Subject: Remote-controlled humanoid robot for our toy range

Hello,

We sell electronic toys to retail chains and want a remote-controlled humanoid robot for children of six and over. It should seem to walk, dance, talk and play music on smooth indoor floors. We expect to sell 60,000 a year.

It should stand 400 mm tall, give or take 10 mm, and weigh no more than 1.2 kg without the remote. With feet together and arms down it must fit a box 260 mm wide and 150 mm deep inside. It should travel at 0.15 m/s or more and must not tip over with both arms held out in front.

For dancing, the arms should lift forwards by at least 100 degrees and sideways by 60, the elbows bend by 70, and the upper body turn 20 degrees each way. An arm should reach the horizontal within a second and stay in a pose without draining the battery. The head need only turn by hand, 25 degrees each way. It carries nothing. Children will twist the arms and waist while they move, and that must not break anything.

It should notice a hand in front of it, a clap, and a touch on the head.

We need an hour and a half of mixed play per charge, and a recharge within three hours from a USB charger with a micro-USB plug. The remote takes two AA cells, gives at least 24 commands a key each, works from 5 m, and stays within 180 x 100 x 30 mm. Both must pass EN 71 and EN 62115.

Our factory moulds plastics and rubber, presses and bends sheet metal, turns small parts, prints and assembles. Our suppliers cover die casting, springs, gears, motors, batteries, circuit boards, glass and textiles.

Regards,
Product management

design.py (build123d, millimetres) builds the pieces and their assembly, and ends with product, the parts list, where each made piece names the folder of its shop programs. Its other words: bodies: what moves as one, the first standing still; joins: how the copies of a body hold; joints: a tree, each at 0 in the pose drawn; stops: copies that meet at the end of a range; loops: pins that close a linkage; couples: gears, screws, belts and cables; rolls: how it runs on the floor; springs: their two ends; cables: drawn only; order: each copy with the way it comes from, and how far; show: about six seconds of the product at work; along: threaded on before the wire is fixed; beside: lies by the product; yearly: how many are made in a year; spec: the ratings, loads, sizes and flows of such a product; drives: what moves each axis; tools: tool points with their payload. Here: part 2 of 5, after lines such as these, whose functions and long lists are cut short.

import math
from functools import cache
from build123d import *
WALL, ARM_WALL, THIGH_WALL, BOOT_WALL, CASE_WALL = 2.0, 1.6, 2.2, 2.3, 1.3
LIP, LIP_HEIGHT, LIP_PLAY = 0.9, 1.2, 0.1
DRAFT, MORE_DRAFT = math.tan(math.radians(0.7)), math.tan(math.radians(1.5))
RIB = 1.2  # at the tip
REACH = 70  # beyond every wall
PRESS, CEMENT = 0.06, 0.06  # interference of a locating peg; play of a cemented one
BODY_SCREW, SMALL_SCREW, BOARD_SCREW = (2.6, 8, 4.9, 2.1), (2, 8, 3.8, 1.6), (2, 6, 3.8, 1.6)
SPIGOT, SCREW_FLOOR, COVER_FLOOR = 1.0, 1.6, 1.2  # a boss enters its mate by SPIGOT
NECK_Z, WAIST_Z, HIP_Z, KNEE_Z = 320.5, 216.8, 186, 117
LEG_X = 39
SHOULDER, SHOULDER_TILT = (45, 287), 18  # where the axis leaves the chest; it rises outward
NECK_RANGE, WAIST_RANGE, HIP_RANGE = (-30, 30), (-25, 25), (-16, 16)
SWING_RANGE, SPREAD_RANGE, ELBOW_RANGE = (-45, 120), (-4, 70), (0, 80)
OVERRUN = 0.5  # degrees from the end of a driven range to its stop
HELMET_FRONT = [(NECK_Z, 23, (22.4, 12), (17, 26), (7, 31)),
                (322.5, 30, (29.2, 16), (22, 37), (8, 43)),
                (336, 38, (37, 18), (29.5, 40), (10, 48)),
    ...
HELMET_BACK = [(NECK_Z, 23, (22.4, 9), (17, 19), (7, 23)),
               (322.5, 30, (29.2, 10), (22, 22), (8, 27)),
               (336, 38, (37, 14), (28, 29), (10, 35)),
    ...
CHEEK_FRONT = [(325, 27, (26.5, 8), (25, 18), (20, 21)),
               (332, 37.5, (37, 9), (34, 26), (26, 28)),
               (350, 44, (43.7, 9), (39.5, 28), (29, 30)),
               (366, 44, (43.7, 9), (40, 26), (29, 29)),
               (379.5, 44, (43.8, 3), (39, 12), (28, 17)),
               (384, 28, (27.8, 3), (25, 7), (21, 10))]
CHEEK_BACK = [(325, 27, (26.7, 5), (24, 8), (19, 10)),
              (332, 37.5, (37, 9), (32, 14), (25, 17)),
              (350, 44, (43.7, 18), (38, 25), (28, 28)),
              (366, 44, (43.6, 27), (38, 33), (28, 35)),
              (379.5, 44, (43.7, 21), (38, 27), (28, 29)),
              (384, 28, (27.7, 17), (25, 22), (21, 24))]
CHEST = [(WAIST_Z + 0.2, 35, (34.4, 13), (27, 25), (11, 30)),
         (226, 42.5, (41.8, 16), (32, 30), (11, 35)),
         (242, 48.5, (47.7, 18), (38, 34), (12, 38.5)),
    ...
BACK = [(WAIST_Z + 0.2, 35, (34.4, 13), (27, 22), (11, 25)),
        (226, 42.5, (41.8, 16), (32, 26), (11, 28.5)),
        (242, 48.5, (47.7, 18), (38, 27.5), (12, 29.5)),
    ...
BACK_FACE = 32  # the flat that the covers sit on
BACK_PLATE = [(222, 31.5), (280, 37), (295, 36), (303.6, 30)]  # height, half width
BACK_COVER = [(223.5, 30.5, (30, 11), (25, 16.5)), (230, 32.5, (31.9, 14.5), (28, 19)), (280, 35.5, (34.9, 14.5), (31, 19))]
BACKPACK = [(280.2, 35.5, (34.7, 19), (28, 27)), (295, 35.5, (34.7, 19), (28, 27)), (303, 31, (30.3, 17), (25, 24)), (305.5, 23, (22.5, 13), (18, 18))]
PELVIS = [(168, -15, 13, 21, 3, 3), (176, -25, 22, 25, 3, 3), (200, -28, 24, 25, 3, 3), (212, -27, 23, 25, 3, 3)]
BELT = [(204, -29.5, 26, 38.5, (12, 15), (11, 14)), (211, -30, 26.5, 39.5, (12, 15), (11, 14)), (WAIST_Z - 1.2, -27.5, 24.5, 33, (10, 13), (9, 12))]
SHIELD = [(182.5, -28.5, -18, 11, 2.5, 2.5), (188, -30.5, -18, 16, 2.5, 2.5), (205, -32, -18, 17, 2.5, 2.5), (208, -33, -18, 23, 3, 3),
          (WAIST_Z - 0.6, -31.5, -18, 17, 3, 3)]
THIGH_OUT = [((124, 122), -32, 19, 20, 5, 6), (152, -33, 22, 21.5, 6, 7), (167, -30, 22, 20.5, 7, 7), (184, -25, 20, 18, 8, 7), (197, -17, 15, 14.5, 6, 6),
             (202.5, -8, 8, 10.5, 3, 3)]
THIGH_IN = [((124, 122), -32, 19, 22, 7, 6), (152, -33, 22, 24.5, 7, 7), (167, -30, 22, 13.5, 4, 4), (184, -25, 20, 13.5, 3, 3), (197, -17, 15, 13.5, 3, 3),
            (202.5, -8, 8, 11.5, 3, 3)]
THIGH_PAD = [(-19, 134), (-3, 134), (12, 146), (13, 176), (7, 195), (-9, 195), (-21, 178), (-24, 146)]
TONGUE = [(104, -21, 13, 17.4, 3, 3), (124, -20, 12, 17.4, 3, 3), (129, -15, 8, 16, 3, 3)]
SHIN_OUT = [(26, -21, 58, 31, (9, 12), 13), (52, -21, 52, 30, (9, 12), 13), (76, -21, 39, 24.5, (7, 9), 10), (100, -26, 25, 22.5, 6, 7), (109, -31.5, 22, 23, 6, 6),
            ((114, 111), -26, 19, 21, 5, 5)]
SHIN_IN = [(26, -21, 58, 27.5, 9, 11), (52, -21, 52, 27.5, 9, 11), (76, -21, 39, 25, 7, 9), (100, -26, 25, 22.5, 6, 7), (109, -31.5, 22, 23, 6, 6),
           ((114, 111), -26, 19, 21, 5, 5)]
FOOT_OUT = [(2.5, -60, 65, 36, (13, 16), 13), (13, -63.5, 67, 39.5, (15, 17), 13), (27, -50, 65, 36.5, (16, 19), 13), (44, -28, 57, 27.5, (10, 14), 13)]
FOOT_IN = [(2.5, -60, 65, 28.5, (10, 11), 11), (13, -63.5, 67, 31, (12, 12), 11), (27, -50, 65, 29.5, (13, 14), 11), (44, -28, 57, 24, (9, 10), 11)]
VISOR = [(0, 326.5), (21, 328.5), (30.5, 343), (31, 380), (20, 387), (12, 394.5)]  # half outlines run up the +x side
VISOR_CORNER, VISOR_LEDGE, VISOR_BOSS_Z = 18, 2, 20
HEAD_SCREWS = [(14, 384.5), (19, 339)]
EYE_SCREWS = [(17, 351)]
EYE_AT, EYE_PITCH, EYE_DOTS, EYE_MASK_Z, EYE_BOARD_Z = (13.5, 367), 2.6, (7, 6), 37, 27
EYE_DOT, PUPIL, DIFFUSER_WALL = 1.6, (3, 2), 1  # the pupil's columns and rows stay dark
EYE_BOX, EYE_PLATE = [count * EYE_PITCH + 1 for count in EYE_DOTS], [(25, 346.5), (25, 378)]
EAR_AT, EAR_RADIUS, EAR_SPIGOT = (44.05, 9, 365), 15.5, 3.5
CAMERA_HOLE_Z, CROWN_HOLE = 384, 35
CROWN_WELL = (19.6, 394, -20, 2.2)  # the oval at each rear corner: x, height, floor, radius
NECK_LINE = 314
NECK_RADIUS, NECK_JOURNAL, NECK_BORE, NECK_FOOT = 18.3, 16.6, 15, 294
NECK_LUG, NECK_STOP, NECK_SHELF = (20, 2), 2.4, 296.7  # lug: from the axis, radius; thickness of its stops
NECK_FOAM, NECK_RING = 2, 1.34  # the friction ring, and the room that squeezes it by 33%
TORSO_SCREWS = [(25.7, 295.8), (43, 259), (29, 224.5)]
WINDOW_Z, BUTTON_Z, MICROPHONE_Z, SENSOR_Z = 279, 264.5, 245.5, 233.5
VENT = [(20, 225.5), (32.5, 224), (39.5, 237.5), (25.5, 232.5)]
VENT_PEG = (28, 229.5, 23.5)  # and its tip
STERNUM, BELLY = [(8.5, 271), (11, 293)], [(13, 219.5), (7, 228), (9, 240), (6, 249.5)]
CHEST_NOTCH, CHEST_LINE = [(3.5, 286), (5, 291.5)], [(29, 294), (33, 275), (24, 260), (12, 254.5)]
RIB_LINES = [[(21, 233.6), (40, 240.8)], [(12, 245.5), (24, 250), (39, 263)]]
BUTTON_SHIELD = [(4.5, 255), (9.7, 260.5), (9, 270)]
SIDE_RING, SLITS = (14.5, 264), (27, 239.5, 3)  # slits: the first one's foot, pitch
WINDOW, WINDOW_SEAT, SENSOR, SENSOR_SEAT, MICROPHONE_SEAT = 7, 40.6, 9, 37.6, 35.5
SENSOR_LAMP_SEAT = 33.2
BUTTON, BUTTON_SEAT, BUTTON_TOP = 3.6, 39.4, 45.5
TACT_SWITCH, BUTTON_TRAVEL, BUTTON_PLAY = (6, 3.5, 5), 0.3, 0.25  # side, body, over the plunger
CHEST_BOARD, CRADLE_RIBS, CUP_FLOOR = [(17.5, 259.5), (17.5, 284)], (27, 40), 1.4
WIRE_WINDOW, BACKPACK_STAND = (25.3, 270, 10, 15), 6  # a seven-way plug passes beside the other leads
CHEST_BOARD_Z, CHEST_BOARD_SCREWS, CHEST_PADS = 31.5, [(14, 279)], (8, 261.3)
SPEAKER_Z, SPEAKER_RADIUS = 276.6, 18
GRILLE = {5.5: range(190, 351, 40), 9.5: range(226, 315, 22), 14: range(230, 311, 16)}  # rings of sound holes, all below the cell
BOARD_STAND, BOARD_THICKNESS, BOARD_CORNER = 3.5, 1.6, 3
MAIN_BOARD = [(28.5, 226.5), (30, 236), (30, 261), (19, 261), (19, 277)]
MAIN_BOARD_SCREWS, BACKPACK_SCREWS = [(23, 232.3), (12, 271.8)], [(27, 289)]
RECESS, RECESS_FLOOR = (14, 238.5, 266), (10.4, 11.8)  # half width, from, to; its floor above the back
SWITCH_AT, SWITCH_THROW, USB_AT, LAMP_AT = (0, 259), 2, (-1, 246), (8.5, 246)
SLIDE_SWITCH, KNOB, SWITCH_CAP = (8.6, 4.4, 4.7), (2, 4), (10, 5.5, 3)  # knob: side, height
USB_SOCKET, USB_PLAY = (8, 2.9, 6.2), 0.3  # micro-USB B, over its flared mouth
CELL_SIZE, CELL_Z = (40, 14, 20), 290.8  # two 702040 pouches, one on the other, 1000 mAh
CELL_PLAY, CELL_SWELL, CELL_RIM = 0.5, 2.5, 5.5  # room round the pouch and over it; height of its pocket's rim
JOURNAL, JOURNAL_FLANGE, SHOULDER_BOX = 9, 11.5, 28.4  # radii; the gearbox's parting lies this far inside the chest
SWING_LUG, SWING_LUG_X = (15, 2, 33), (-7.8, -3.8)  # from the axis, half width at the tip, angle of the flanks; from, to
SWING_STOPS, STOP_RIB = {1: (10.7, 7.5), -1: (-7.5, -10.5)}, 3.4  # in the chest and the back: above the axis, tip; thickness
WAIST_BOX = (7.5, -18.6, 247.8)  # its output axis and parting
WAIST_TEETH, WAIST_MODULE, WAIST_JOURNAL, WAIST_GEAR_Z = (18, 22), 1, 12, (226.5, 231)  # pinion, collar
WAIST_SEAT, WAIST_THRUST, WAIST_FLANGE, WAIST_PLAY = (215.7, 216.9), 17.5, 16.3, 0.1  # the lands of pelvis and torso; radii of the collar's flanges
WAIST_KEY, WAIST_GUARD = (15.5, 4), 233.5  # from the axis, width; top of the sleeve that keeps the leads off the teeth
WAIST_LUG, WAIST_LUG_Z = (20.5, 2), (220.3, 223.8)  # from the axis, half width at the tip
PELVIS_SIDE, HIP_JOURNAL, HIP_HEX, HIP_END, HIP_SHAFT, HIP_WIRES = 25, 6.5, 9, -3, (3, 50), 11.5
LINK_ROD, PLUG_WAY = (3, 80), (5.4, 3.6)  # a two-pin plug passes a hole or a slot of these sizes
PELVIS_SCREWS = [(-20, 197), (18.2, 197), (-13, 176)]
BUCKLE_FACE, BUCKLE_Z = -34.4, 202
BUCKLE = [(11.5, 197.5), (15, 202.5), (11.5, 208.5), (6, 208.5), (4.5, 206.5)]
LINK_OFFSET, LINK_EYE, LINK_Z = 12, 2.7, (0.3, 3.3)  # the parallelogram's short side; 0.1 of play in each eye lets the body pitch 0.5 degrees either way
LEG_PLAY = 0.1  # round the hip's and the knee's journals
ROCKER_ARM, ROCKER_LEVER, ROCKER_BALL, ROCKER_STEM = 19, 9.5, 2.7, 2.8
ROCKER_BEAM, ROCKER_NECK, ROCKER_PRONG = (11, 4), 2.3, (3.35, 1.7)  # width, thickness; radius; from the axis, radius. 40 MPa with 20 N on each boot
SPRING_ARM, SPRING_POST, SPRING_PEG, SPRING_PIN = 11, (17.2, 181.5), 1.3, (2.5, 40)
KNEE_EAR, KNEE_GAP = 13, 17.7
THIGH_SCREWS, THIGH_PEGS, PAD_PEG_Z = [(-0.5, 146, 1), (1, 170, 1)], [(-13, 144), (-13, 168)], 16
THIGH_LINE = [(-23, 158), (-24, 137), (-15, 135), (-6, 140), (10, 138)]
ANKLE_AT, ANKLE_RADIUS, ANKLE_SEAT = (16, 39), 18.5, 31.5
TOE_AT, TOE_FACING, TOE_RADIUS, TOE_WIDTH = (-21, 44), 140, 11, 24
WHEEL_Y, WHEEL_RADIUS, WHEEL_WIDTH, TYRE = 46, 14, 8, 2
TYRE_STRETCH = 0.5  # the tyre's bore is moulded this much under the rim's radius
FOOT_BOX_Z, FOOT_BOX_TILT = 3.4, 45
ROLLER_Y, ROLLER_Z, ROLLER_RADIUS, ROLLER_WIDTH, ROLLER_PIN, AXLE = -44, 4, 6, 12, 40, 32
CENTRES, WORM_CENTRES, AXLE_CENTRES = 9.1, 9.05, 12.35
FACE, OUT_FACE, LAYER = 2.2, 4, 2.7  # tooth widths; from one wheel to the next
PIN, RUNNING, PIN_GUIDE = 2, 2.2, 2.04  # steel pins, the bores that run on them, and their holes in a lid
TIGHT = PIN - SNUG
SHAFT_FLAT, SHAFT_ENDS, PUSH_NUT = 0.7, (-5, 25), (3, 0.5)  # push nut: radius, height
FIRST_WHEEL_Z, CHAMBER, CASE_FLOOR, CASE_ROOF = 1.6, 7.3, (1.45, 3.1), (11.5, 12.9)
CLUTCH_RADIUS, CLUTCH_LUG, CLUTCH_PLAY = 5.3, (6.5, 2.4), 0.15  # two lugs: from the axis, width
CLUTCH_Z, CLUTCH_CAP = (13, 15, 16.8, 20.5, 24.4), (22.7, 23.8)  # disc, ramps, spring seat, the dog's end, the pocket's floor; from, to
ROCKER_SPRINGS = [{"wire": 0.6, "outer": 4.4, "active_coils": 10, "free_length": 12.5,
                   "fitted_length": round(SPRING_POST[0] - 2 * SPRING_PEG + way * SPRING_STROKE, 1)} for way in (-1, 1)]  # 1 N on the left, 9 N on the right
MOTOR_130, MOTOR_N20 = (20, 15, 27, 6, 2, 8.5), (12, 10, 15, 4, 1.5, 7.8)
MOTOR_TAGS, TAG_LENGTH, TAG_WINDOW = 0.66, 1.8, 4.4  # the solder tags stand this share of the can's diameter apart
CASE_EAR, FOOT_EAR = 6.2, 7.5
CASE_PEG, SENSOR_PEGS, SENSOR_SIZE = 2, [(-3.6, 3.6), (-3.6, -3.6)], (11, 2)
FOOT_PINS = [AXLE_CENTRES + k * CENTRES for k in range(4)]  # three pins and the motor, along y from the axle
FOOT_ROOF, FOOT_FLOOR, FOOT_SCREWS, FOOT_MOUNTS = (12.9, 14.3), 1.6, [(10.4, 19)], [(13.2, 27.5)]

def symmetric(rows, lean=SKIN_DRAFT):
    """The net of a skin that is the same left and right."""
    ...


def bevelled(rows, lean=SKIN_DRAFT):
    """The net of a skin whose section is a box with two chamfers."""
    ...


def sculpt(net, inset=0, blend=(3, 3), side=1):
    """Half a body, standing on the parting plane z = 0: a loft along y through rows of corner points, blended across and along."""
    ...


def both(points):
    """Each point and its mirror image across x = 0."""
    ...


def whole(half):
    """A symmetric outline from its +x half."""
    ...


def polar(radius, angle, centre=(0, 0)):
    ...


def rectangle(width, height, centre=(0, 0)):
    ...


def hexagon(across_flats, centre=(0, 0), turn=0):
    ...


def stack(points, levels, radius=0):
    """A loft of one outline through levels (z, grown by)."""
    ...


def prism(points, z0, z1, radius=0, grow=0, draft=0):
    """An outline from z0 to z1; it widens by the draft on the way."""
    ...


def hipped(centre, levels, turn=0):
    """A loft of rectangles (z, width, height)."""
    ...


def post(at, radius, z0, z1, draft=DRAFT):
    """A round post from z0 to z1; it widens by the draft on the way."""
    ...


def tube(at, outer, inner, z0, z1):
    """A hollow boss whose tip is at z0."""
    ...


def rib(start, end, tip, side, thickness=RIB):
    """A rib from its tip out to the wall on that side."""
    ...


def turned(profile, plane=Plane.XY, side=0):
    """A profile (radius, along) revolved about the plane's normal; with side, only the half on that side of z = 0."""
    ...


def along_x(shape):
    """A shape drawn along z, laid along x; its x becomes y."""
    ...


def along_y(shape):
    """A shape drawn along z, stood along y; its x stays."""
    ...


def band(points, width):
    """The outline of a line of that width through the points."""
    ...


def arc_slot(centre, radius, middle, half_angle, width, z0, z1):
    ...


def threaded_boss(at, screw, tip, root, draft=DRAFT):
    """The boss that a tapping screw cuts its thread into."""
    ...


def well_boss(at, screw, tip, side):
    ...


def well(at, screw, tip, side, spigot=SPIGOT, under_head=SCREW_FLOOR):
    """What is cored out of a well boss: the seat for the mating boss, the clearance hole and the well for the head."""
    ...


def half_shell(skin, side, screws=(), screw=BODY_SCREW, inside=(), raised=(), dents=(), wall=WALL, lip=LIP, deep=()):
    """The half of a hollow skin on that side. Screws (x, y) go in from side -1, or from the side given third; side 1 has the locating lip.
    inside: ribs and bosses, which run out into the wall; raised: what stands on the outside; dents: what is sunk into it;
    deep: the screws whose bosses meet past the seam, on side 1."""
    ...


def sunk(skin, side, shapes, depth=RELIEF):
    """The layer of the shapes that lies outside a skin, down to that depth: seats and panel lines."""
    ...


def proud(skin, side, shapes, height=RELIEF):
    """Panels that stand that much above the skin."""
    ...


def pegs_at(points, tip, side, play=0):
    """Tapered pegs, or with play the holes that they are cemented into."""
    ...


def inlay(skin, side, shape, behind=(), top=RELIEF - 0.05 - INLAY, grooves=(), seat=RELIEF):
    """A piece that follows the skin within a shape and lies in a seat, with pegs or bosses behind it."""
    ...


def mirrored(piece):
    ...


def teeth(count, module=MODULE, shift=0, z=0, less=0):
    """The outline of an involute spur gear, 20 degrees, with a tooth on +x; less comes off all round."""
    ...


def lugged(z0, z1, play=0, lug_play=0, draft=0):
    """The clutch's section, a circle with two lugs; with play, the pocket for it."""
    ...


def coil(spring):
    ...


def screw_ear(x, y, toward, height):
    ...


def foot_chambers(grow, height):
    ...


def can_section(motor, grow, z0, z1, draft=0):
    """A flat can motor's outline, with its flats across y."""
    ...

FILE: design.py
@cache
def make_foot_case_base():
    """A plate with the pins pressed into it; the motor sits tight in the cup behind it, and the boot's ribs keep it there."""
    motor = Pos(0, FOOT_PINS[3])
    with BuildPart() as case:
        add([*foot_chambers(CASE_WALL + MORE_DRAFT * FOOT_ROOF[0], -FOOT_FLOOR), motor * can_section(MOTOR_130, CASE_WALL + 0.3, 0, -12, -DRAFT),
             *(screw_ear(x, y, 180 * (x > 0), -FOOT_FLOOR) for x, y in both(FOOT_SCREWS))])
        add([post((0, y), 1.9, 0, 0.05 + k * LAYER, -DRAFT) for y, k in zip(FOOT_PINS, (2, 1))])
        add([motor * can_section(MOTOR_130, -PRESS / 2, -FOOT_FLOOR, -13, DRAFT), post((0, FOOT_PINS[3]), MOTOR_130[3] / 2 + 0.05, 1, -3, 0),
             post((0, 0), RUNNING / 2, 1, -3, 0),
             *(post((0, y), TIGHT / 2, -FOOT_FLOOR, REACH, 0) for y in FOOT_PINS[:3]),
             *(post(at, SMALL_SCREW[0] / 2 + 0.15, 1, -3, 0) for at in both(FOOT_SCREWS))], mode=Mode.SUBTRACT)
    return case.part


@cache
def make_foot_case_lid():
    with BuildPart() as case:
        add([*foot_chambers(CASE_WALL, FOOT_ROOF[1]), *(screw_ear(x, y, 180 * (x > 0), FOOT_EAR) for x, y in both(FOOT_SCREWS)),
             prism(rectangle(2 * FOOT_MOUNTS[0][0] + 6, 6, (0, FOOT_MOUNTS[0][1])), 0, WALL, 2.5)])
        add(foot_chambers(0, FOOT_ROOF[0]), mode=Mode.SUBTRACT)
        add([post((0, y), 1.96, top + 0.1, FOOT_ROOF[0] + 0.5) for y, top in zip(FOOT_PINS[1:], (0.1 + 3 * LAYER, 0.1 + 2 * LAYER))])
        add([*(post((0, y), (PIN_GUIDE if y else RUNNING) / 2, FOOT_ROOF[1], 0) for y in (0, *FOOT_PINS[:3])),
             *(post(at, 0.42 * SMALL_SCREW[0], 0, FOOT_EAR, -DRAFT) for at in both(FOOT_SCREWS)),
             *(post(at, BODY_SCREW[0] / 2 + 0.15, 0, WALL, 0) for at in both(FOOT_MOUNTS))], mode=Mode.SUBTRACT)
    return case.part


@cache
def make_wheel():
    radius = WHEEL_RADIUS - TYRE
    with BuildPart() as wheel:
        add(turned([(TIGHT / 2, 0), (radius + 0.8, 0), (radius + 0.8, 1), (radius, 1), (radius - 0.08, WHEEL_WIDTH), (radius - 1.4, WHEEL_WIDTH),
                    (radius - 1.5, 1.6), (2.6, 1.6), (2.5, WHEEL_WIDTH), (TIGHT / 2, WHEEL_WIDTH)]))
    return wheel.part


@cache
def make_tyre():
    """Stretched onto the wheel, with a ribbed tread."""
    with BuildPart() as tyre:
        with BuildSketch(Plane.XY.offset(1)):
            Circle(WHEEL_RADIUS)
            Circle(WHEEL_RADIUS - TYRE - TYRE_STRETCH, mode=Mode.SUBTRACT)
            with PolarLocations(WHEEL_RADIUS + 0.15, 24):
                Circle(0.55, mode=Mode.SUBTRACT)
        extrude(amount=WHEEL_WIDTH - 1)
    return tyre.part


@cache
def make_roller():
    half = ROLLER_WIDTH / 2
    end = [(ROLLER_RADIUS - 0.15, half), (ROLLER_RADIUS - 1.4, half), (ROLLER_RADIUS - 1.5, 0.8), (2.5, 0.8), (2.4, half), (RUNNING / 2 + 0.06, half)]
    with BuildPart() as roller:
        add(turned([(ROLLER_RADIUS, 0), *end, (RUNNING / 2, 0), *((r, -z) for r, z in reversed(end))]))
    return roller.part


def clutch_pocket(start, way, side):
    """Half the bore and slots that a clutch dog slides in, for a link that is split along the dog's axis; start is the gearbox's z = 0."""
    radius, span, length = CLUTCH_RADIUS + CLUTCH_PLAY, 2 * (CLUTCH_LUG[0] + CLUTCH_PLAY), CLUTCH_Z[4] - CLUTCH_Z[0] + 1
    mouth, floor = start + way * (CLUTCH_Z[0] - 1), start + way * CLUTCH_Z[4]
    return [turned([(0, mouth), (radius, mouth), (radius, floor - way * 0.1), (0, floor)], Plane.YZ),
            hipped((floor - way * (length / 2 + 0.3), 0), [(-side, length, span + 0.1), (side * (CLUTCH_LUG[1] + CLUTCH_PLAY) / 2, length - 0.1, span)])]


# ---------------------------------------------------------------- Head

@cache
def helmet_skin(side, inset):
    dome, cheek = (HELMET_FRONT, CHEEK_FRONT) if side > 0 else (HELMET_BACK, CHEEK_BACK)
    return [sculpt(symmetric(dome, DRAFT), inset, (30, 30), side), sculpt(symmetric(cheek), inset, (4, 5), side)]


def helmet_openings():
    ears = [along_x(prism(hexagon(2 * EAR_SPIGOT + 0.1, (EAR_AT[2], 0)), way * 38, way * REACH)) for way in (1, -1)]
    return [along_y(post((0, 0), NECK_JOURNAL + 0.2, NECK_Z - 1, NECK_Z + 4, 0)), *ears]


def crown_hole(top=405):
    return along_y(prism(rectangle(4, 3.5, (0, -CROWN_HOLE)), 397.5, top, 0.8, draft=DRAFT))


@cache
def make_helmet_front():
    """The visor lies on a ledge round the face opening; the crown's flat carries the touch electrode."""
    face = lambda grow, draft=0: prism(whole(VISOR), 25, REACH, VISOR_CORNER, grow, draft)
    return half_shell(helmet_skin, 1,
                      dents=[*sunk(helmet_skin, 1, [face(0.35, DRAFT)]), face(-VISOR_LEDGE, -DRAFT), crown_hole(), *helmet_openings()])


@cache
def make_helmet_back():
    """Its screws reach through to the visor. Two ribs stop the neck's lug."""
    stop, tip = NECK_LUG[0] * math.sin(math.radians(NECK_RANGE[1])) + NECK_LUG[1] + NECK_STOP / 2 + 0.05, VISOR_BOSS_Z + SPIGOT
    ribs = [rib((way * stop, NECK_Z), (way * stop, NECK_Z + 7), -14.8, -1, NECK_STOP) for way in (1, -1)]
    ovals, (floor, radius) = both([CROWN_WELL[:2]]), CROWN_WELL[2:]
    inside = [*ribs, *(well_boss(at, BODY_SCREW, tip, -1) for at in both(HEAD_SCREWS)), *(post(at, radius + 1.5, floor + 1.5, -REACH) for at in ovals)]
    shell = half_shell(helmet_skin, -1, inside=inside, dents=[*helmet_openings(), *(post(at, radius, floor, -REACH) for at in ovals)])
    with BuildPart() as back:
        add([shell, *(post(at, BODY_SCREW[2] / 2 + 1.45, tip, 0) for at in both(HEAD_SCREWS))])
        add([well(at, BODY_SCREW, tip, -1) for at in both(HEAD_SCREWS)], mode=Mode.SUBTRACT)
    return back.part


def visor_shape(grow=0):
    return prism(whole(VISOR), VISOR_BOSS_Z, REACH, VISOR_CORNER, 0.2 + grow, -DRAFT)


@cache
def make_visor():
    """Its bosses are cored down to the wall, so that the face doesn't sink."""
    bosses = [*(threaded_boss(at, BODY_SCREW, VISOR_BOSS_Z, REACH) for at in both(HEAD_SCREWS)),
              *(threaded_boss(at, SMALL_SCREW, EYE_BOARD_Z + BOARD_THICKNESS + 1.4, REACH) for at in both(EYE_SCREWS))]
    with BuildPart() as visor:
        add(inlay(helmet_skin, 1, visor_shape(), bosses, -0.6))
        add([post((0, CAMERA_HOLE_Z), 2, 40, REACH, 0), *sunk(helmet_skin, 1, [post((0, CAMERA_HOLE_Z), 4, 40, REACH, 0)], -0.1)], mode=Mode.SUBTRACT)
    return visor.part


def eye_dots():
    """Each eye is a field of dots without its corners and its pupil."""
    across, up = ([k - (count - 1) / 2 for k in range(count)] for count in EYE_DOTS)
    lit = [(i, j) for i in across for j in up if (abs(i), abs(j)) != (across[-1], up[-1]) and (abs(i) > PUPIL[0] / 2 or abs(j) > PUPIL[1] / 2)]
    return [(x + i * EYE_PITCH, y + j * EYE_PITCH) for x, y in both([EYE_AT]) for i, j in lit]


@cache
def make_eye_mask():
    """A hood over each eye's diffuser, pierced with the dot pattern."""
    foot = EYE_BOARD_Z + BOARD_THICKNESS
    with BuildPart() as mask:
        add(prism(whole(EYE_PLATE), foot, foot + 1.4, 4))
        for at in both([EYE_AT]):
            box = rectangle(*EYE_BOX, at)
            add(prism(box, foot, EYE_MASK_Z, 2, 1.2, -DRAFT))
            add(prism(box, foot, EYE_MASK_Z - 1.2, 2, 0, -DRAFT), mode=Mode.SUBTRACT)
        with BuildSketch(Plane.XY.offset(foot)):
            with Locations(eye_dots()):
                Circle(EYE_DOT / 2)
            with Locations(both(EYE_SCREWS)):
                Circle(SMALL_SCREW[0] / 2 + 0.15)
        extrude(amount=EYE_MASK_Z - foot, mode=Mode.SUBTRACT)
    return mask.part


@cache
def make_eye_diffuser():
    """An opal cup over an eye's six LEDs."""
    height = EYE_MASK_Z - 1.2 - EYE_BOARD_Z - BOARD_THICKNESS - 0.05
    with BuildPart() as cup:
        add(prism(rectangle(*EYE_BOX), 0, height, 2, -0.1, -DRAFT))
        add(prism(rectangle(*EYE_BOX), 0, height - DIFFUSER_WALL, 2, -0.1 - DIFFUSER_WALL, -DRAFT), mode=Mode.SUBTRACT)
    return cup.part


def bare_board(points, holes, diameter, lead_holes=()):
    with BuildPart() as board:
        add(prism(points, 0, BOARD_THICKNESS, BOARD_CORNER))
        add([post(at, size / 2, 0, BOARD_THICKNESS, 0) for places, size in ((holes, diameter), (lead_holes, 0.9)) for at in places], mode=Mode.SUBTRACT)
    return board.part


@cache
def make_eye_board():
    return bare_board(whole(EYE_PLATE), both(EYE_SCREWS), 2.2)


@cache
def make_ear_disc():
    with BuildPart() as ear:
        add(turned([(0, 0), (EAR_RADIUS, 0), (EAR_RADIUS - 0.3, 1.4), (EAR_RADIUS - 1.8, 1.4), (EAR_RADIUS - 2, 1), (EAR_RADIUS - 2.8, 1), (EAR_RADIUS - 3.4, 2),
                    (EAR_RADIUS / 2, 2.5), (0, 2.7)]))
        add(prism(hexagon(2 * EAR_SPIGOT, (-EAR_AT[1], 0), 30), 0, -2.8))
        add(post((-EAR_AT[1], 0), EAR_SPIGOT - 1.3, -2.8, 0, 0), mode=Mode.SUBTRACT)
    return ear.part


@cache
def make_neck_collar():
    """Keyed in the torso's shelf; the helmet turns in its upper groove, against the friction ring."""
    top = NECK_Z + WALL + NECK_RING
    grooves = [(NECK_SHELF - 0.4, NECK_SHELF + WALL + 0.3), (NECK_Z - 0.05, top)]
    steps = [(*grooves[0], NECK_JOURNAL), (NECK_LINE, NECK_LINE + 0.7, NECK_RADIUS - 0.4), (*grooves[1], NECK_JOURNAL)]
    profile = [(NECK_RADIUS, NECK_FOOT), *(p for z0, z1, r in steps for p in ((NECK_RADIUS, z0), (r, z0), (r, z1), (NECK_RADIUS, z1))), (NECK_RADIUS, top + WALL)]
    with BuildPart() as collar:
        add(turned([*profile, (NECK_BORE - 0.4, top + WALL), (NECK_BORE, NECK_FOOT)]))
        add(prism(rectangle(4, 2, (0, NECK_RADIUS - 1.3)), *grooves[0]))
        add(prism(rectangle(2 * NECK_LUG[1], 3 * NECK_LUG[1], (0, NECK_LUG[0] - NECK_LUG[1] / 2)), top, top + WALL, NECK_LUG[1]))
    return collar.part


# ---------------------------------------------------------------- Torso

ACROSS, ALONG = Plane.XZ.location, Plane.YZ.location  # where the pieces parted across and along the robot stand
UPRIGHT = Plane((0, 0, 0), x_dir=(1, 0, 0), z_dir=(0, 1, 0))  # the waist's axis in either
SHOULDER_FRAME = Pos(SHOULDER[0], 0, SHOULDER[1]) * Rot(0, -SHOULDER_TILT, 0)
SHOULDER_BOXES = [Rot(0, 0, turn) * SHOULDER_FRAME * Pos(-SHOULDER_BOX, 0, 0) * Rot(0, 90, 0) for turn in (0, 180)]
WAIST_BOX_FRAME = Plane(WAIST_BOX, x_dir=(0, 1, 0), z_dir=(0, 0, -1)).location


@cache
def torso_skin(side, inset):
    if side < 0:
        plate = [(y, width, (width - 2, BACK_FACE - 2), (width - 3, BACK_FACE)) for y, width in BACK_PLATE]
        return [sculpt(symmetric(BACK), inset, (5, 4), side), sculpt(symmetric(plate, 0.02), inset, (1.5, 3), side)]
    scoop = stack(rectangle(2 * NECK_RADIUS + 1.4, 30, (0, NECK_SHELF + WALL + 15)), [(-1, inset), (NECK_RADIUS, inset + 0.25), (45, inset + 6)], 1.5)
    return [sculpt(symmetric(CHEST), inset, (5, 4), side).cut(scoop).solid()]


def torso_openings(side):
    journals = [ACROSS.inverse() * box * post((0, 0), JOURNAL + 0.2, SHOULDER_BOX - 3.5, SHOULDER_BOX + 2, 0) for box in SHOULDER_BOXES]
    return [*journals, *waist_bore(1, side), along_y(post((0, 0), NECK_JOURNAL + 0.15, NECK_FOOT, NECK_Z, 0)),
            along_y(post((0, 0), NECK_RADIUS + 0.35, NECK_SHELF + WALL + 0.3, NECK_Z, 0))]


def behind_land(way, side, depth):
    """All that lies more than that depth behind a land of the waist, which has the least draft that the mould allows."""
    return hipped((0, WAIST_SEAT[way > 0] + way * (depth + 5)), [(side * z, REACH, 10 - 2 * DRAFT * z) for z in (-2, WAIST_THRUST + 1)])


def waist_land(way, side, inset=0):
    """Half the ring that bears on the collar's thrust flange: under the torso (way 1) or on the pelvis."""
    face, radius = WAIST_SEAT[way > 0], WAIST_THRUST - inset
    ring = turned([(0, face - way), (radius, face - way), (radius, face + way * 1.4), (0, face + way * 1.4)], UPRIGHT, side)
    return (ring & behind_land(way, side, inset)).solid()


def waist_bore(way, side):
    """The bore through that land, and the seat behind it for the collar's outer flange."""
    face = WAIST_SEAT[way > 0]
    return [along_y(post((0, 0), WAIST_JOURNAL + WAIST_PLAY, face - way, face + way * (WALL + 1), 0)),
            (along_y(post((0, 0), WAIST_FLANGE + 0.2, face, face + way * (WALL + 1.2), 0)) & behind_land(way, side, WALL)).solid()]


def waist_stops():
    """Two ribs on the back's floor, which the collar's lug meets."""
    end = math.radians(WAIST_RANGE[1] + OVERRUN)
    x = WAIST_LUG[0] * math.sin(end) + WAIST_LUG[1] * math.cos(end) + STOP_RIB / 2
    return [rib((way * x, WAIST_Z + 1), (way * x, WAIST_LUG_Z[1]), 3 - WAIST_FLANGE, -1, STOP_RIB) for way in (1, -1)]


def swing_stops(side):
    """A rib on each side wall, which the lug on the cap's journal meets with its flank: the chest's ends the forward swing, the back's the backward one."""
    (reach, half, angle), (y, tip) = SWING_LUG, SWING_STOPS[side]
    cap = lambda swing: ACROSS.inverse() * SHOULDER_FRAME * Rot(-swing, 0, 0) * ACROSS
    flank = Plane((0, -reach, side * half), x_dir=(1, 0, 0), z_dir=(0, *polar(1, side * (90 + angle)))).location
    beyond = cap(SWING_RANGE[side > 0] + side * OVERRUN) * flank * prism(rectangle(2 * REACH, 2 * REACH), 0, REACH)
    stop = (cap(0) * rib((SWING_LUG_X[0] - 0.4, y), (0, y), tip, side, STOP_RIB) & beyond).solid()
    return [stop, mirror(stop, Plane.YZ).solid()]


def shoulder_cradles(side):
    """Ribs that trap the two shoulder gearboxes between the chest and the back."""
    (can, flats, length, _, _, front), ribs = MOTOR_130, []
    half, end = can / 2 + CASE_WALL + 0.25, CENTRES + front + length + CASE_WALL + 0.25
    for box, way in zip(SHOULDER_BOXES, (1, -1)):
        frame = ACROSS.inverse() * box
        at = lambda x, z: tuple((frame * Pos(x, 0, z)).position)[:2]
        across = lambda x, z0, z1, tip, thickness=RIB: rib(at(x, z0), at(x, z1), side * tip, side, thickness)
        ribs.append(across(-CHAMBER - CASE_WALL - 1, 0, 6, 1))
        if side == way:
            ribs += [across(x, -9, 9, WORM_CENTRES + half) for x in CRADLE_RIBS]
            ribs += [across(end + RIB / 2 + 0.1, s * (TAG_WINDOW / 2 + 0.6), s * 7, WORM_CENTRES + 4) for s in (1, -1)]  # either side of the motor's tags
            ribs += [rib(at(CRADLE_RIBS[0] - 2, z), at(CRADLE_RIBS[1] + 2, z), side * (WORM_CENTRES - 1), side)
                     for z in (s * (flats / 2 + CASE_WALL + 0.2 + RIB / 2) for s in (1, -1))]
        else:
            ribs += [across(x, -6, 6, half - WORM_CENTRES) for x in CRADLE_RIBS]
    return ribs


def vent_shape(grow, draft, way=1):
    return prism([(way * x, y) for x, y in VENT][::way], 15, REACH, 1.5, grow, draft)


@cache
def make_chest():
    x, y, z = WAIST_BOX
    flat = lambda points, top, radius=1: prism(points, top, 25, radius, draft=0.06)
    nest = rib((x - 10, z - 9), (x + 10, z - 9), -y + 1, 1) - along_y(post((x, y), CHAMBER + CASE_WALL + 0.15, z - 11, z - 7, 0))
    fork = rib((x - 5, WAIST_Z + 3), (x + 5, WAIST_Z + 3), -y - 1.5, 1,
               2 * (z - CLUTCH_Z[4] - CUP_FLOOR - WAIST_Z - 3) - 0.4) - along_y(prism(rectangle(4.4, 10, (x, y + 2.8)), WAIST_Z, WAIST_Z + 6, 1.9))
    brace = rib((x, z + CASE_FLOOR[1] + 0.15), (x, CHEST_BOARD[0][1] - 0.8), -y + SENSOR_SIZE[0] / 2 + 0.4, 1, 1.4)  # over the waist's gearbox
    inside = [*shoulder_cradles(1), *swing_stops(1), post((0, SENSOR_Z), SENSOR / 2 + 0.2, SENSOR_LAMP_SEAT, REACH), nest, fork, brace, post((0, BUTTON_Z), 6.5, BUTTON_SEAT, REACH),
              tube((0, MICROPHONE_Z), 4.2, 3 - PRESS / 2 + 0.02, MICROPHONE_SEAT - 2.7, REACH), post((0, MICROPHONE_Z), 4, MICROPHONE_SEAT, REACH),
              *(post(at, SMALL_SCREW[0], CHEST_BOARD_Z + BOARD_THICKNESS, REACH) for at in both(CHEST_BOARD_SCREWS)),
              *(post(at, 2.8, VENT_PEG[2], REACH) for at in both([VENT_PEG[:2]]))]
    raised = [waist_land(1, 1), *proud(torso_skin, 1, [prism(whole(STERNUM), 20, REACH, 1, 0.3, -DRAFT)], 0.8),
              *proud(torso_skin, 1, [prism(whole(BELLY), 20, REACH, 1, 0.3, -DRAFT)], 1.2),
              post((0, BUTTON_Z), 7, BUTTON_TOP - 1, 35, 0.1), flat(hexagon(13, (0, SENSOR_Z), 30), SENSOR_SEAT + 1.6),
              *(post(at, 3, 43.2, 35, 0.1) for at in both([SIDE_RING]))]
    slits = [prism(band([(way * (SLITS[0] + k * SLITS[2]), SLITS[1] + k * 0.6), (way * (SLITS[0] + k * SLITS[2] - 2.5), SLITS[1] + k * 0.6 + 5)], 1.4), 20, REACH)
             for way in (1, -1) for k in range(3)]
    shield = [*BUTTON_SHIELD[::-1], *((-x, y) for x, y in BUTTON_SHIELD)]
    lines = [prism(band(line, 0.5), 20, REACH, draft=DRAFT) for line in (shield, *([(way * x, y) for x, y in half] for half in (CHEST_LINE, *RIB_LINES) for way in (1, -1)))]
    dents = [*torso_openings(1), *sunk(torso_skin, 1, [vent_shape(0.05, DRAFT, way) for way in (1, -1)]), *sunk(torso_skin, 1, slits + lines, 0.6),
             *sunk(torso_skin, 1, [prism(whole(CHEST_NOTCH), 20, REACH, 0.8, -0.2, DRAFT)], 0.9),
             *pegs_at(both([VENT_PEG[:2]]), VENT_PEG[2], 1, CEMENT),
             prism(rectangle(WINDOW + 0.1, WINDOW + 0.1, (0, WINDOW_Z)), WINDOW_SEAT, REACH, 0.5),
             prism(rectangle(WINDOW - 2, WINDOW - 2, (0, WINDOW_Z)), 35, REACH, 0.5),
             prism(hexagon(SENSOR + 0.1, (0, SENSOR_Z), 30), SENSOR_SEAT, REACH, 1), post((0, SENSOR_Z), SENSOR / 2 - 1.2, SENSOR_LAMP_SEAT + 1.5, REACH),
             post((0, SENSOR_Z), (3 - PRESS) / 2, 30, SENSOR_SEAT, 0),
             post((0, BUTTON_Z), BUTTON + 0.2, 35, REACH), post((0, MICROPHONE_Z), 1.3, 30, REACH), *(post(at, 1.8, 42.5, REACH) for at in both([SIDE_RING])),
             *(post(at, 0.42 * SMALL_SCREW[0], CHEST_BOARD_Z, CHEST_BOARD_Z + 6.8, -DRAFT) for at in both(CHEST_BOARD_SCREWS))]
    return half_shell(torso_skin, 1, both(TORSO_SCREWS), inside=inside, raised=raised, dents=dents, deep=both(TORSO_SCREWS))


def cover_posts():
    return [(at, BOARD_STAND) for at in both(MAIN_BOARD_SCREWS)] + [(at, BACKPACK_STAND) for at in both(BACKPACK_SCREWS)]


@cache
def make_back():
    (can, flats, length, _, _, front), (x, y, z) = MOTOR_130, WAIST_BOX
    pocket = rectangle(can + 2 * CASE_WALL + 0.6, flats + 2 * CASE_WALL + 0.3, (x - WORM_CENTRES, z))
    end = -(y + CENTRES + front + length + CASE_WALL + 0.25)
    tray = (prism(pocket, -16, -REACH, 1, RIB + 0.3, DRAFT) - prism(pocket, -16, end, 1, 0.1, -DRAFT) - prism(pocket, end, -REACH, 1, -2.5, -DRAFT)
            - prism(rectangle(10, 3.6, (x, z)), -15, -REACH, draft=-DRAFT))
    inside = [*shoulder_cradles(-1), *swing_stops(-1), *waist_stops(), tray,
              *(rib(at, (at[0] * 1.2, at[1] + 4.5), -12, -1, 6) for at in both(TORSO_SCREWS[:1])),
              prism(rectangle(2 * NECK_RADIUS + 8, WALL, (0, NECK_SHELF + WALL / 2)), 0, -REACH, draft=DRAFT),
              post((0, SPEAKER_Z), SPEAKER_RADIUS + 1.3, WALL + 2.5 - BACK_FACE, -REACH, 0) - post((0, SPEAKER_Z), SPEAKER_RADIUS + 0.05, 0, -REACH, 0)]
    corners = rectangle(CELL_SIZE[0] + 2 * CELL_PLAY + RIB, CELL_SIZE[2] + 2 * CELL_PLAY + RIB, (0, CELL_Z))
    cell_rim = band([(x, max(y, CELL_Z - CELL_SIZE[2] / 2)) for x, y in corners[1:] + corners[:1]], RIB)  # the back cover's end wall is its fourth side
    raised = [waist_land(1, -1), prism(cell_rim, -BACK_FACE - CELL_RIM, 1 - BACK_FACE, draft=DRAFT),
              *(post(at, BODY_SCREW[0] + 0.2, -BACK_FACE - height, 1 - BACK_FACE) for at, height in cover_posts())]
    dents = [*torso_openings(-1), along_y(prism(rectangle(4.2, 4, (0, NECK_RADIUS - 1.8)), NECK_FOOT, NECK_SHELF + 3)),
             *(post(at, 0.42 * BODY_SCREW[0], -BACK_FACE - height, 3 - BACK_FACE, -DRAFT) for at, height in cover_posts()),
             *(prism(rectangle(*WIRE_WINDOW[2:], at), 2.2 - BACK_FACE, -REACH, 2) for at in both([WIRE_WINDOW[:2]])),
             *(post(polar(r, a, (0, SPEAKER_Z)), 1.2, WALL + 1 - BACK_FACE, -REACH, 0) for r, turns in GRILLE.items() for a in turns)]
    return half_shell(torso_skin, -1, both(TORSO_SCREWS), inside=inside, raised=raised, dents=dents, deep=both(TORSO_SCREWS))


@cache
def make_left_vent():
    return inlay(torso_skin, 1, vent_shape(0, -DRAFT), pegs_at([VENT_PEG[:2]], VENT_PEG[2], 1), -0.7)


@cache
def make_right_vent():
    return mirrored(make_left_vent())


@cache
def make_receiver_window():
    with BuildPart() as window:
        add(prism(rectangle(WINDOW, WINDOW), 0, 1.5, 0.5))
    return window.part


@cache
def make_sensor_window():
    with BuildPart() as window:
        add(stack(hexagon(SENSOR, turn=30), [(0, 0), (1.5, 0), (2, -1)], 1))
    return window.part


@cache
def make_button():
    """Its flange lies behind the chest; its stem stands on the switch."""
    stem = CHEST_BOARD_Z + BOARD_THICKNESS + TACT_SWITCH[2]
    with BuildPart() as button:
        add(turned([(0, stem), (BUTTON + 1.5, stem), (BUTTON + 1.5, BUTTON_SEAT - BUTTON_PLAY), (BUTTON, BUTTON_SEAT - BUTTON_PLAY),
                    (BUTTON - 0.1, BUTTON_TOP - 0.5), (BUTTON - 0.6, BUTTON_TOP), (BUTTON / 2, BUTTON_TOP), (BUTTON / 2 - 0.4, BUTTON_TOP - 0.4),
                    (0, BUTTON_TOP - 0.4)]))
        add(post((0, 0), BUTTON - 1.2, stem, BUTTON_TOP - 1.4, -DRAFT) - post((0, 0), 1.1, stem, BUTTON_TOP), mode=Mode.SUBTRACT)
    return button.part


@cache
def make_chest_board():
    return bare_board(whole(CHEST_BOARD), both(CHEST_BOARD_SCREWS), 2.2)


@cache
def make_main_board():
    return bare_board(whole(MAIN_BOARD), both(MAIN_BOARD_SCREWS), 2.8, [(LAMP_AT[0] + x, LAMP_AT[1]) for x in (-1.27, 1.27)])


@cache
def cover_skin(side, inset):
    half, low, high = RECESS
    recess = prism(rectangle(2 * half, high - low, (0, (low + high) / 2)), inset * 0.7 - RECESS_FLOOR[1], -30, 3, inset, 0.15)
    return [sculpt(symmetric(BACK_COVER), inset, (2, 3), side).cut(recess).solid()]


def screwed_cover(skin, screws, stand, notch, dents=(), under_head=SCREW_FLOOR):
    """A cover on the back, screwed from outside onto posts; notch: width and depth, in the wall where the two covers meet."""
    return half_shell(skin, -1, inside=[well_boss(at, BODY_SCREW, -stand, -1) for at in screws], lip=False,
                      dents=[prism(rectangle(notch[0], 6.4, (0, BACKPACK[0][0])), 0, -notch[1], draft=-DRAFT),
                             *(well(at, BODY_SCREW, -stand, -1, 0, under_head) for at in screws), *dents])


@cache
def make_back_cover():
    """It covers the main board and lets the sound out; the switch, the charging socket and the lamp show in its recess.
    Its end wall stands between the board and the cell, with a notch for the cell's leads."""
    holes = [prism(rectangle(KNOB[0] + SWITCH_THROW + 1, KNOB[0] + 0.8, SWITCH_AT), -8, -REACH), prism(rectangle(*USB_SOCKET[:2], USB_AT), -8, -REACH, 0.5, USB_PLAY),
             post(LAMP_AT, 1.65, -8, -REACH, 0)]
    sound = [prism(rectangle(1.6, 9, at), -15, -REACH, 0.7) for at in both([(x, 271) for x in (21, 24.5, 28)])]
    return screwed_cover(cover_skin, both(MAIN_BOARD_SCREWS), BOARD_STAND + BOARD_THICKNESS, (12, 8), holes + sound, COVER_FLOOR)


@cache
def make_switch_cap():
    """A ribbed slider, pressed onto the main switch's knob."""
    length, width, height = SWITCH_CAP
    with BuildPart() as cap:
        add(prism(rectangle(length, width), 0, height, 1, draft=-DRAFT))
        add([prism(rectangle(1, 2 * width, (x, 0)), height - 0.4, height) for x in (-3, -1, 1, 3)], mode=Mode.SUBTRACT)
        add([prism(rectangle(KNOB[0] - PRESS, KNOB[0] - PRESS), 0, height / 2), *(prism(rectangle(1.8, width - 2.2, at), 0, height / 2) for at in both([(3, 0)]))],
            mode=Mode.SUBTRACT)
    return cap.part


@cache
def backpack_skin(side, inset):
    return [sculpt(symmetric(BACKPACK), inset, (6, 6), side)]


@cache
def make_backpack():
    """A closed hood over the cell, with room for the pouch to swell."""
    return screwed_cover(backpack_skin, both(BACKPACK_SCREWS), BACKPACK_STAND, (CELL_SIZE[0] + 5, CELL_SIZE[1] + CELL_SWELL))

@cache
def make_waist_pinion():
    """A cup for the clutch dog, drawn in the gearbox's frame."""
    z0, z1 = (WAIST_BOX[2] - z for z in reversed(WAIST_GEAR_Z))
    floor = CLUTCH_Z[4] + CUP_FLOOR
    with BuildPart() as cup:
        loft([teeth(WAIST_TEETH[0], WAIST_MODULE, 0, z, DRAFT * (z - z0)) for z in (z0, z1)], ruled=True)
        add([post((0, 0), 7.9, z0, CLUTCH_Z[0] + 0.2, -MORE_DRAFT), post((0, 0), 7.65, z1, floor, -MORE_DRAFT), post((0, 0), 2, floor, floor + 2, 0)])
        add([*lugged(CLUTCH_Z[4], CLUTCH_Z[0], CLUTCH_PLAY, CLUTCH_PLAY, DRAFT), post((0, 0), RUNNING / 2, CLUTCH_Z[4], SHAFT_ENDS[1] + 0.1, 0)],
            mode=Mode.SUBTRACT)
    return cup.part


@cache
def make_waist_collar():
    """Keyed in the pelvis. The torso stands and turns on its middle flange, the upper one keeps it from tilting, and the lug ends its range.
    The leg wires pass through."""
    groove = WALL + DRAFT * WAIST_FLANGE + WAIST_PLAY / 2
    low, high, tube, guard = WAIST_SEAT[0] - groove, WAIST_SEAT[1] + groove, 9.7, 9
    reach, half = WAIST_LUG
    lug = whole([(half + (reach - tube - 2) * math.tan(math.radians(WAIST_RANGE[1] + OVERRUN)), tube + 2), (half, reach)])
    with BuildPart() as collar:
        extrude(teeth(WAIST_TEETH[1], WAIST_MODULE, 0, WAIST_GEAR_Z[0]), WAIST_GEAR_Z[1] - WAIST_GEAR_Z[0], dir=(0, 0, 1))
        add(turned([(0, low - WALL), (WAIST_FLANGE, low - WALL), (WAIST_FLANGE, low), (WAIST_JOURNAL, low), (WAIST_JOURNAL, WAIST_SEAT[0]), (WAIST_THRUST, WAIST_SEAT[0]),
                    (WAIST_THRUST, WAIST_SEAT[1]), (WAIST_JOURNAL, WAIST_SEAT[1]), (WAIST_JOURNAL, high), (WAIST_FLANGE, high), (WAIST_FLANGE, high + 2.4),
                    (tube, high + 2.4), (tube, WAIST_GEAR_Z[0]), (guard, WAIST_GEAR_Z[0]), (guard, WAIST_GUARD), (0, WAIST_GUARD)]))
        add([prism(rectangle(2 * WAIST_KEY[0], WAIST_KEY[1]), low, WAIST_SEAT[0]), prism(lug, *WAIST_LUG_Z)])
        add(turned([(0, low - WALL), (9, low - WALL), (8.9, high - 0.5), (7.9, high), (7.7, WAIST_GUARD), (0, WAIST_GUARD)]), mode=Mode.SUBTRACT)
    return collar.part


# ---------------------------------------------------------------- Pelvis and legs

HIP, KNEE, LINK_TOP, LINK_FOOT = (0, HIP_Z), (0, KNEE_Z), (-LINK_OFFSET, HIP_Z), (-LINK_OFFSET, KNEE_Z)
FOOT_BOX = Location((WHEEL_Y, WHEEL_RADIUS, FOOT_BOX_Z), FOOT_BOX_TILT)
TOE_FRAME = Plane((*TOE_AT, 0), x_dir=(0, 0, 1), z_dir=(*polar(1, TOE_FACING), 0)).location


@cache
def pelvis_skin(side, inset):
    return [sculpt(bevelled(rows), inset, (1.2, 1.2), side) for rows in (PELVIS, BELT, SHIELD)]


def pelvis_half(side):
    """The waist collar, the rocker and the buckle are trapped in the seam; the post outside, with the steel rod in it, carries the leg's link.
    The springs' pin is pressed into the left half, so that both are hooked on before the right one closes over its end."""
    floor, shelf = PELVIS[0][0], HIP_Z - ROCKER_LEVER - 3.1 - RIB / 2
    tip, radius = LEG_X + LINK_Z[1] + 0.3, BODY_SCREW[0]
    link_post = turned([(0, PELVIS_SIDE - 1), (radius + DRAFT * (tip - PELVIS_SIDE), PELVIS_SIDE - 1), (radius, tip - 0.6), (radius - 0.6, tip), (0, tip)],
                       Plane((*LINK_TOP, 0), x_dir=(1, 0, 0), z_dir=(0, 0, side)))
    dents = [*waist_bore(-1, side), prism(rectangle(WAIST_KEY[1] + 0.1, 4.4, (0, WAIST_SEAT[0] - 1)), -side * 2, side * (WAIST_KEY[0] + 0.2), draft=-0.002),
             post(SPRING_POST, (SPRING_PIN[0] + (-PRESS / 2 if side > 0 else 0.2)) / 2, side * (SPRING_PIN[1] / 2 + 0.2 * (side < 0)), side * SPRING_ARM, 0),
             along_y(post((0, 0), ROCKER_STEM + 0.15, floor - 1, shelf + 1.5, 0)), along_x(prism(hexagon(5.1, (BUCKLE_Z, 0)), BUCKLE_FACE, BUCKLE_FACE + 6)),
             post(HIP, HIP_JOURNAL + LEG_PLAY, side * (PELVIS_SIDE - 3), side * (PELVIS_SIDE + 1), 0),
             post((HIP_WIRES, HIP_Z), PLUG_WAY[0] / 2, side * (PELVIS_SIDE - 3), side * (PELVIS_SIDE + 1), 0),
             post(LINK_TOP, LINK_ROD[0] / 2 + 0.03, side * (LINK_ROD[1] / 2 + 0.2), side * (PELVIS_SIDE - 3), 0.01)]
    inside = [rib((-5, shelf), (5, shelf), 0, side), post(SPRING_POST, SPRING_PIN[0] + 0.1, side * (SPRING_ARM + 2.6), side * REACH),
              rib((SPRING_POST[0] + 1.6, SPRING_POST[1]), (PELVIS[2][2], SPRING_POST[1]), side * (SPRING_ARM + 2.6), side, 3.6)]
    return half_shell(pelvis_skin, side, PELVIS_SCREWS, inside=inside, raised=[link_post, waist_land(-1, side)], dents=dents)


@cache
def make_left_pelvis():
    return pelvis_half(1)


@cache
def make_right_pelvis():
    return pelvis_half(-1)


@cache
def make_buckle():
    with BuildPart() as buckle:
        add(prism(whole(BUCKLE), 27, -BUCKLE_FACE, 1, 0.1, -DRAFT))
        add([ACROSS.inverse() * ALONG * body for side in (1, -1) for body in pelvis_skin(side, -0.05)[1:]], mode=Mode.SUBTRACT)
        add(prism(hexagon(5, (0, BUCKLE_Z), 30), 29.5, -BUCKLE_FACE - 1))
        add(post((0, BUCKLE_Z), 1.3, 29.5, -BUCKLE_FACE - 1.8, 0), mode=Mode.SUBTRACT)
    return buckle.part


@cache
def make_hip_piece():
    """Turns in the pelvis on the hip shaft; its hexagon carries the thigh and its fork works the rocker. z is the distance from the middle."""
    fork, end, gap = (ROCKER_ARM - 1.5, ROCKER_ARM + 1.5), LEG_X + HIP_END, ROCKER_BALL + 0.1
    with BuildPart() as hip:
        add([post((0, 0), HIP_JOURNAL + 1.3, fork[1], PELVIS_SIDE - WALL - 0.2, -MORE_DRAFT), post((0, 0), HIP_JOURNAL + 1.7, *fork, -MORE_DRAFT),
             prism(whole([(gap + 1.5, -11.4), (gap + 3.8, -4.6)]), *fork, 0.8, draft=-MORE_DRAFT)])
        add([post((0, 0), HIP_JOURNAL, PELVIS_SIDE - WALL - 0.2, PELVIS_SIDE + 0.3, -MORE_DRAFT),
             prism(hexagon(HIP_HEX), PELVIS_SIDE + 0.3, end, 0.6, draft=-DRAFT)])
        add([prism(rectangle(2 * gap, 8, (0, gap - ROCKER_LEVER - 3.9)), fork[0], PELVIS_SIDE - WALL - 0.2, draft=-DRAFT),
             post((0, 0), 5, fork[0], PELVIS_SIDE - 1.5, -DRAFT) - post((0, 0), 2.9, fork[0], PELVIS_SIDE)], mode=Mode.SUBTRACT)
        add([post((0, 0), HIP_SHAFT[0] / 2 + 0.08, HIP_SHAFT[1] / 2 + 0.15, fork[0]), post((0, 0), 0.42 * BODY_SCREW[0], end, end - 8, -DRAFT)], mode=Mode.SUBTRACT)
    return hip.part


@cache
def make_rocker():
    """It makes one leg step back as the other steps forward. Its stem stands in the pelvis and its prongs straddle the hip shaft, so it is borne at both ends.
    Its two springs give a third of the force that brings the feet together."""
    (width, thickness), (spread, prong), under_shaft = ROCKER_BEAM, ROCKER_PRONG, ROCKER_LEVER - HIP_SHAFT[0] / 2 - 0.25
    peg = [(0, 0), (SPRING_PEG, 0), (SPRING_PEG - 0.05, under_shaft - 0.5), (SPRING_PEG + 0.15, under_shaft - 0.3), (SPRING_PEG - 0.1, under_shaft), (0, under_shaft)]
    with BuildPart() as rocker:
        beam = whole([(3, -width / 2), (ROCKER_ARM - 2.8, -ROCKER_NECK - 0.2), (ROCKER_ARM - 2.8, ROCKER_NECK + 0.2), (3, width / 2)])
        add([prism(beam, 0, way * thickness / 2, 0.5, draft=-MORE_DRAFT) for way in (1, -1)])
        add([post((0, 0), ROCKER_STEM, -3, -8.3, -DRAFT), post((0, 0), ROCKER_STEM + 0.8, -1, -3, -DRAFT), along_x(post((0, 0), ROCKER_NECK, -ROCKER_ARM, ROCKER_ARM, 0)),
             prism(rectangle(2 * prong + 0.4, 2 * (spread + prong) + 0.4), 1, under_shaft, prong, draft=-DRAFT)])
        add([post((0, way * spread), prong, under_shaft, ROCKER_LEVER + 1.5, -DRAFT) for way in (1, -1)])
        add(post((0, 0), 1.3, -8.3, 0.2, -DRAFT), mode=Mode.SUBTRACT)
        with Locations((-ROCKER_ARM, 0), (ROCKER_ARM, 0)):
            Sphere(ROCKER_BALL, rotation=(0, 90, 0))
        add([Pos(*at) * turned(peg) for at in both([(SPRING_ARM, 0)])])
    return rocker.part


@cache
def make_left_rocker_spring():
    return coil(ROCKER_SPRINGS[0])


@cache
def make_right_rocker_spring():
    return coil(ROCKER_SPRINGS[1])


@cache
def make_leg_link():
    """With the thigh it makes a parallelogram, which keeps the boot level.."""
    with BuildPart() as link:
        with BuildSketch(Plane.XY.offset(LINK_Z[0])):
            with Locations(LINK_TOP, LINK_FOOT):
                Circle(LINK_EYE + 1.8)
            with Locations((-LINK_OFFSET, (HIP_Z + KNEE_Z) / 2)):
                Rectangle(5.6, HIP_Z - KNEE_Z)
            with Locations(LINK_TOP, LINK_FOOT):
                Circle(LINK_EYE, mode=Mode.SUBTRACT)
        extrude(amount=LINK_Z[1] - LINK_Z[0])
    return link.part


@cache
def thigh_skin(side, inset):
    return [sculpt(bevelled(THIGH_OUT if side > 0 else THIGH_IN), inset, (2, 10), side)]


def thigh_pad_shape(grow, draft):
    return prism(THIGH_PAD, 8, REACH, 5, grow, draft)


def thigh_half(side):
    """The ears straddle the boot's tongue, and the boss between them is the knee's axle. A rib in the outer half keeps the link's upper eye on its post."""
    face, y = (THIGH_OUT if side > 0 else THIGH_IN)[0][3] + 0.9, THIGH_OUT[0][0][0]
    ear = turned([(0, KNEE_GAP), (KNEE_EAR, KNEE_GAP), (KNEE_EAR - 0.1, face - 0.6), (KNEE_EAR - 0.7, face), (10.3, face), (9.8, face - 1), (7, face - 1),
                  (6.5, face), (0, face)], Plane((*KNEE, 0), x_dir=(1, 0, 0), z_dir=(0, 0, side)))
    mouth = hipped((-4, y + 2.2), [(-2 * side, 37, 9.6), (side * (KNEE_GAP - 3), 36.6, 9.3), (side * KNEE_GAP, 31, 9.2)])
    if side > 0:
        axle = threaded_boss(KNEE, BODY_SCREW, 0, KNEE_GAP + 0.5)
        inside = [post(HIP, BODY_SCREW[2] / 2 + 1.45, HIP_END, REACH), *(post(at, 2.8, PAD_PEG_Z, REACH) for at in THIGH_PEGS),
                  rib((-LINK_OFFSET, HIP_Z - 8), (-LINK_OFFSET, HIP_Z + 8), LINK_Z[1] + 0.5, 1, 1.6)]
        dents = [*sunk(thigh_skin, 1, [thigh_pad_shape(0.1, DRAFT)]), *pegs_at(THIGH_PEGS, PAD_PEG_Z, 1, -PRESS)]
    else:
        axle, inside = post(KNEE, BODY_SCREW[2] / 2 + 1.45, 0, -KNEE_GAP - 0.5), [post(HIP, HIP_HEX / 2 + 2.1, HIP_END, -REACH)]
        dents = [prism(hexagon(HIP_HEX - 0.2, HIP), HIP_END, -REACH, 0.6, draft=DRAFT), *sunk(thigh_skin, -1, [prism(band(THIGH_LINE, 0.9), -15, -REACH, draft=DRAFT)], 0.6),
                 arc_slot(HIP, LINK_OFFSET, 180, HIP_RANGE[1], 2 * BODY_SCREW[0] + 0.55, -16, -10), arc_slot(HIP, HIP_WIRES, 0, HIP_RANGE[1], PLUG_WAY[1], -16, -10)]
    with BuildPart() as thigh:
        add(half_shell(thigh_skin, side, [*THIGH_SCREWS, KNEE], inside=inside, raised=[ear, axle], dents=[mouth, *dents], wall=THIGH_WALL, lip=LIP + LIP_PLAY / 2))
        if side > 0:
            add(post(HIP, BODY_SCREW[2] / 2 + 1.45, HIP_END, 0))
            add(well(HIP, BODY_SCREW, HIP_END, 1, 0), mode=Mode.SUBTRACT)
    return thigh.part


@cache
def make_left_thigh_outer():
    return thigh_half(1)


@cache
def make_left_thigh_inner():
    return thigh_half(-1)


@cache
def make_left_thigh_pad():
    """It is pressed on by its pegs, and pulls off to bare the thigh's screws."""
    flutes = [prism(band([(-14 + 3 * k, 150 + 7 * k), (3 + k, 158 + 7 * k)], 1.2), 10, REACH) for k in range(3)]
    with BuildPart() as pad:
        add(inlay(thigh_skin, 1, thigh_pad_shape(0.1, -DRAFT), pegs_at(THIGH_PEGS, PAD_PEG_Z, 1), -1.2, flutes))
        add(post(HIP, BODY_SCREW[2] / 2 + 0.4, 8, REACH), mode=Mode.SUBTRACT)
    return pad.part


@cache
def boot_skin(side, inset):
    shin, foot = (SHIN_OUT, FOOT_OUT) if side > 0 else (SHIN_IN, FOOT_IN)
    shin = sculpt(bevelled(shin), inset, (2.5, 3), side).cut(post(KNEE, KNEE_EAR + 0.4 + inset, side * (KNEE_GAP - 0.6 - inset), side * REACH)).solid()
    foot = sculpt(bevelled(foot, 0.02), inset, (6, 2.5), side)
    if side > 0:
        foot = foot.cut(post(ANKLE_AT, ANKLE_RADIUS + 0.2 + inset, ANKLE_SEAT - 0.3 - inset, REACH)).solid()
    return [foot, shin, sculpt(bevelled(TONGUE), inset, (1.5, 2), side), post(ANKLE_AT, ANKLE_RADIUS - 0.3 - inset, 0, side * (ANKLE_SEAT - inset), -DRAFT)]


def foot_mounts():
    return [tuple((FOOT_BOX * Pos(*at)).position)[:2] for at in both(FOOT_MOUNTS)]
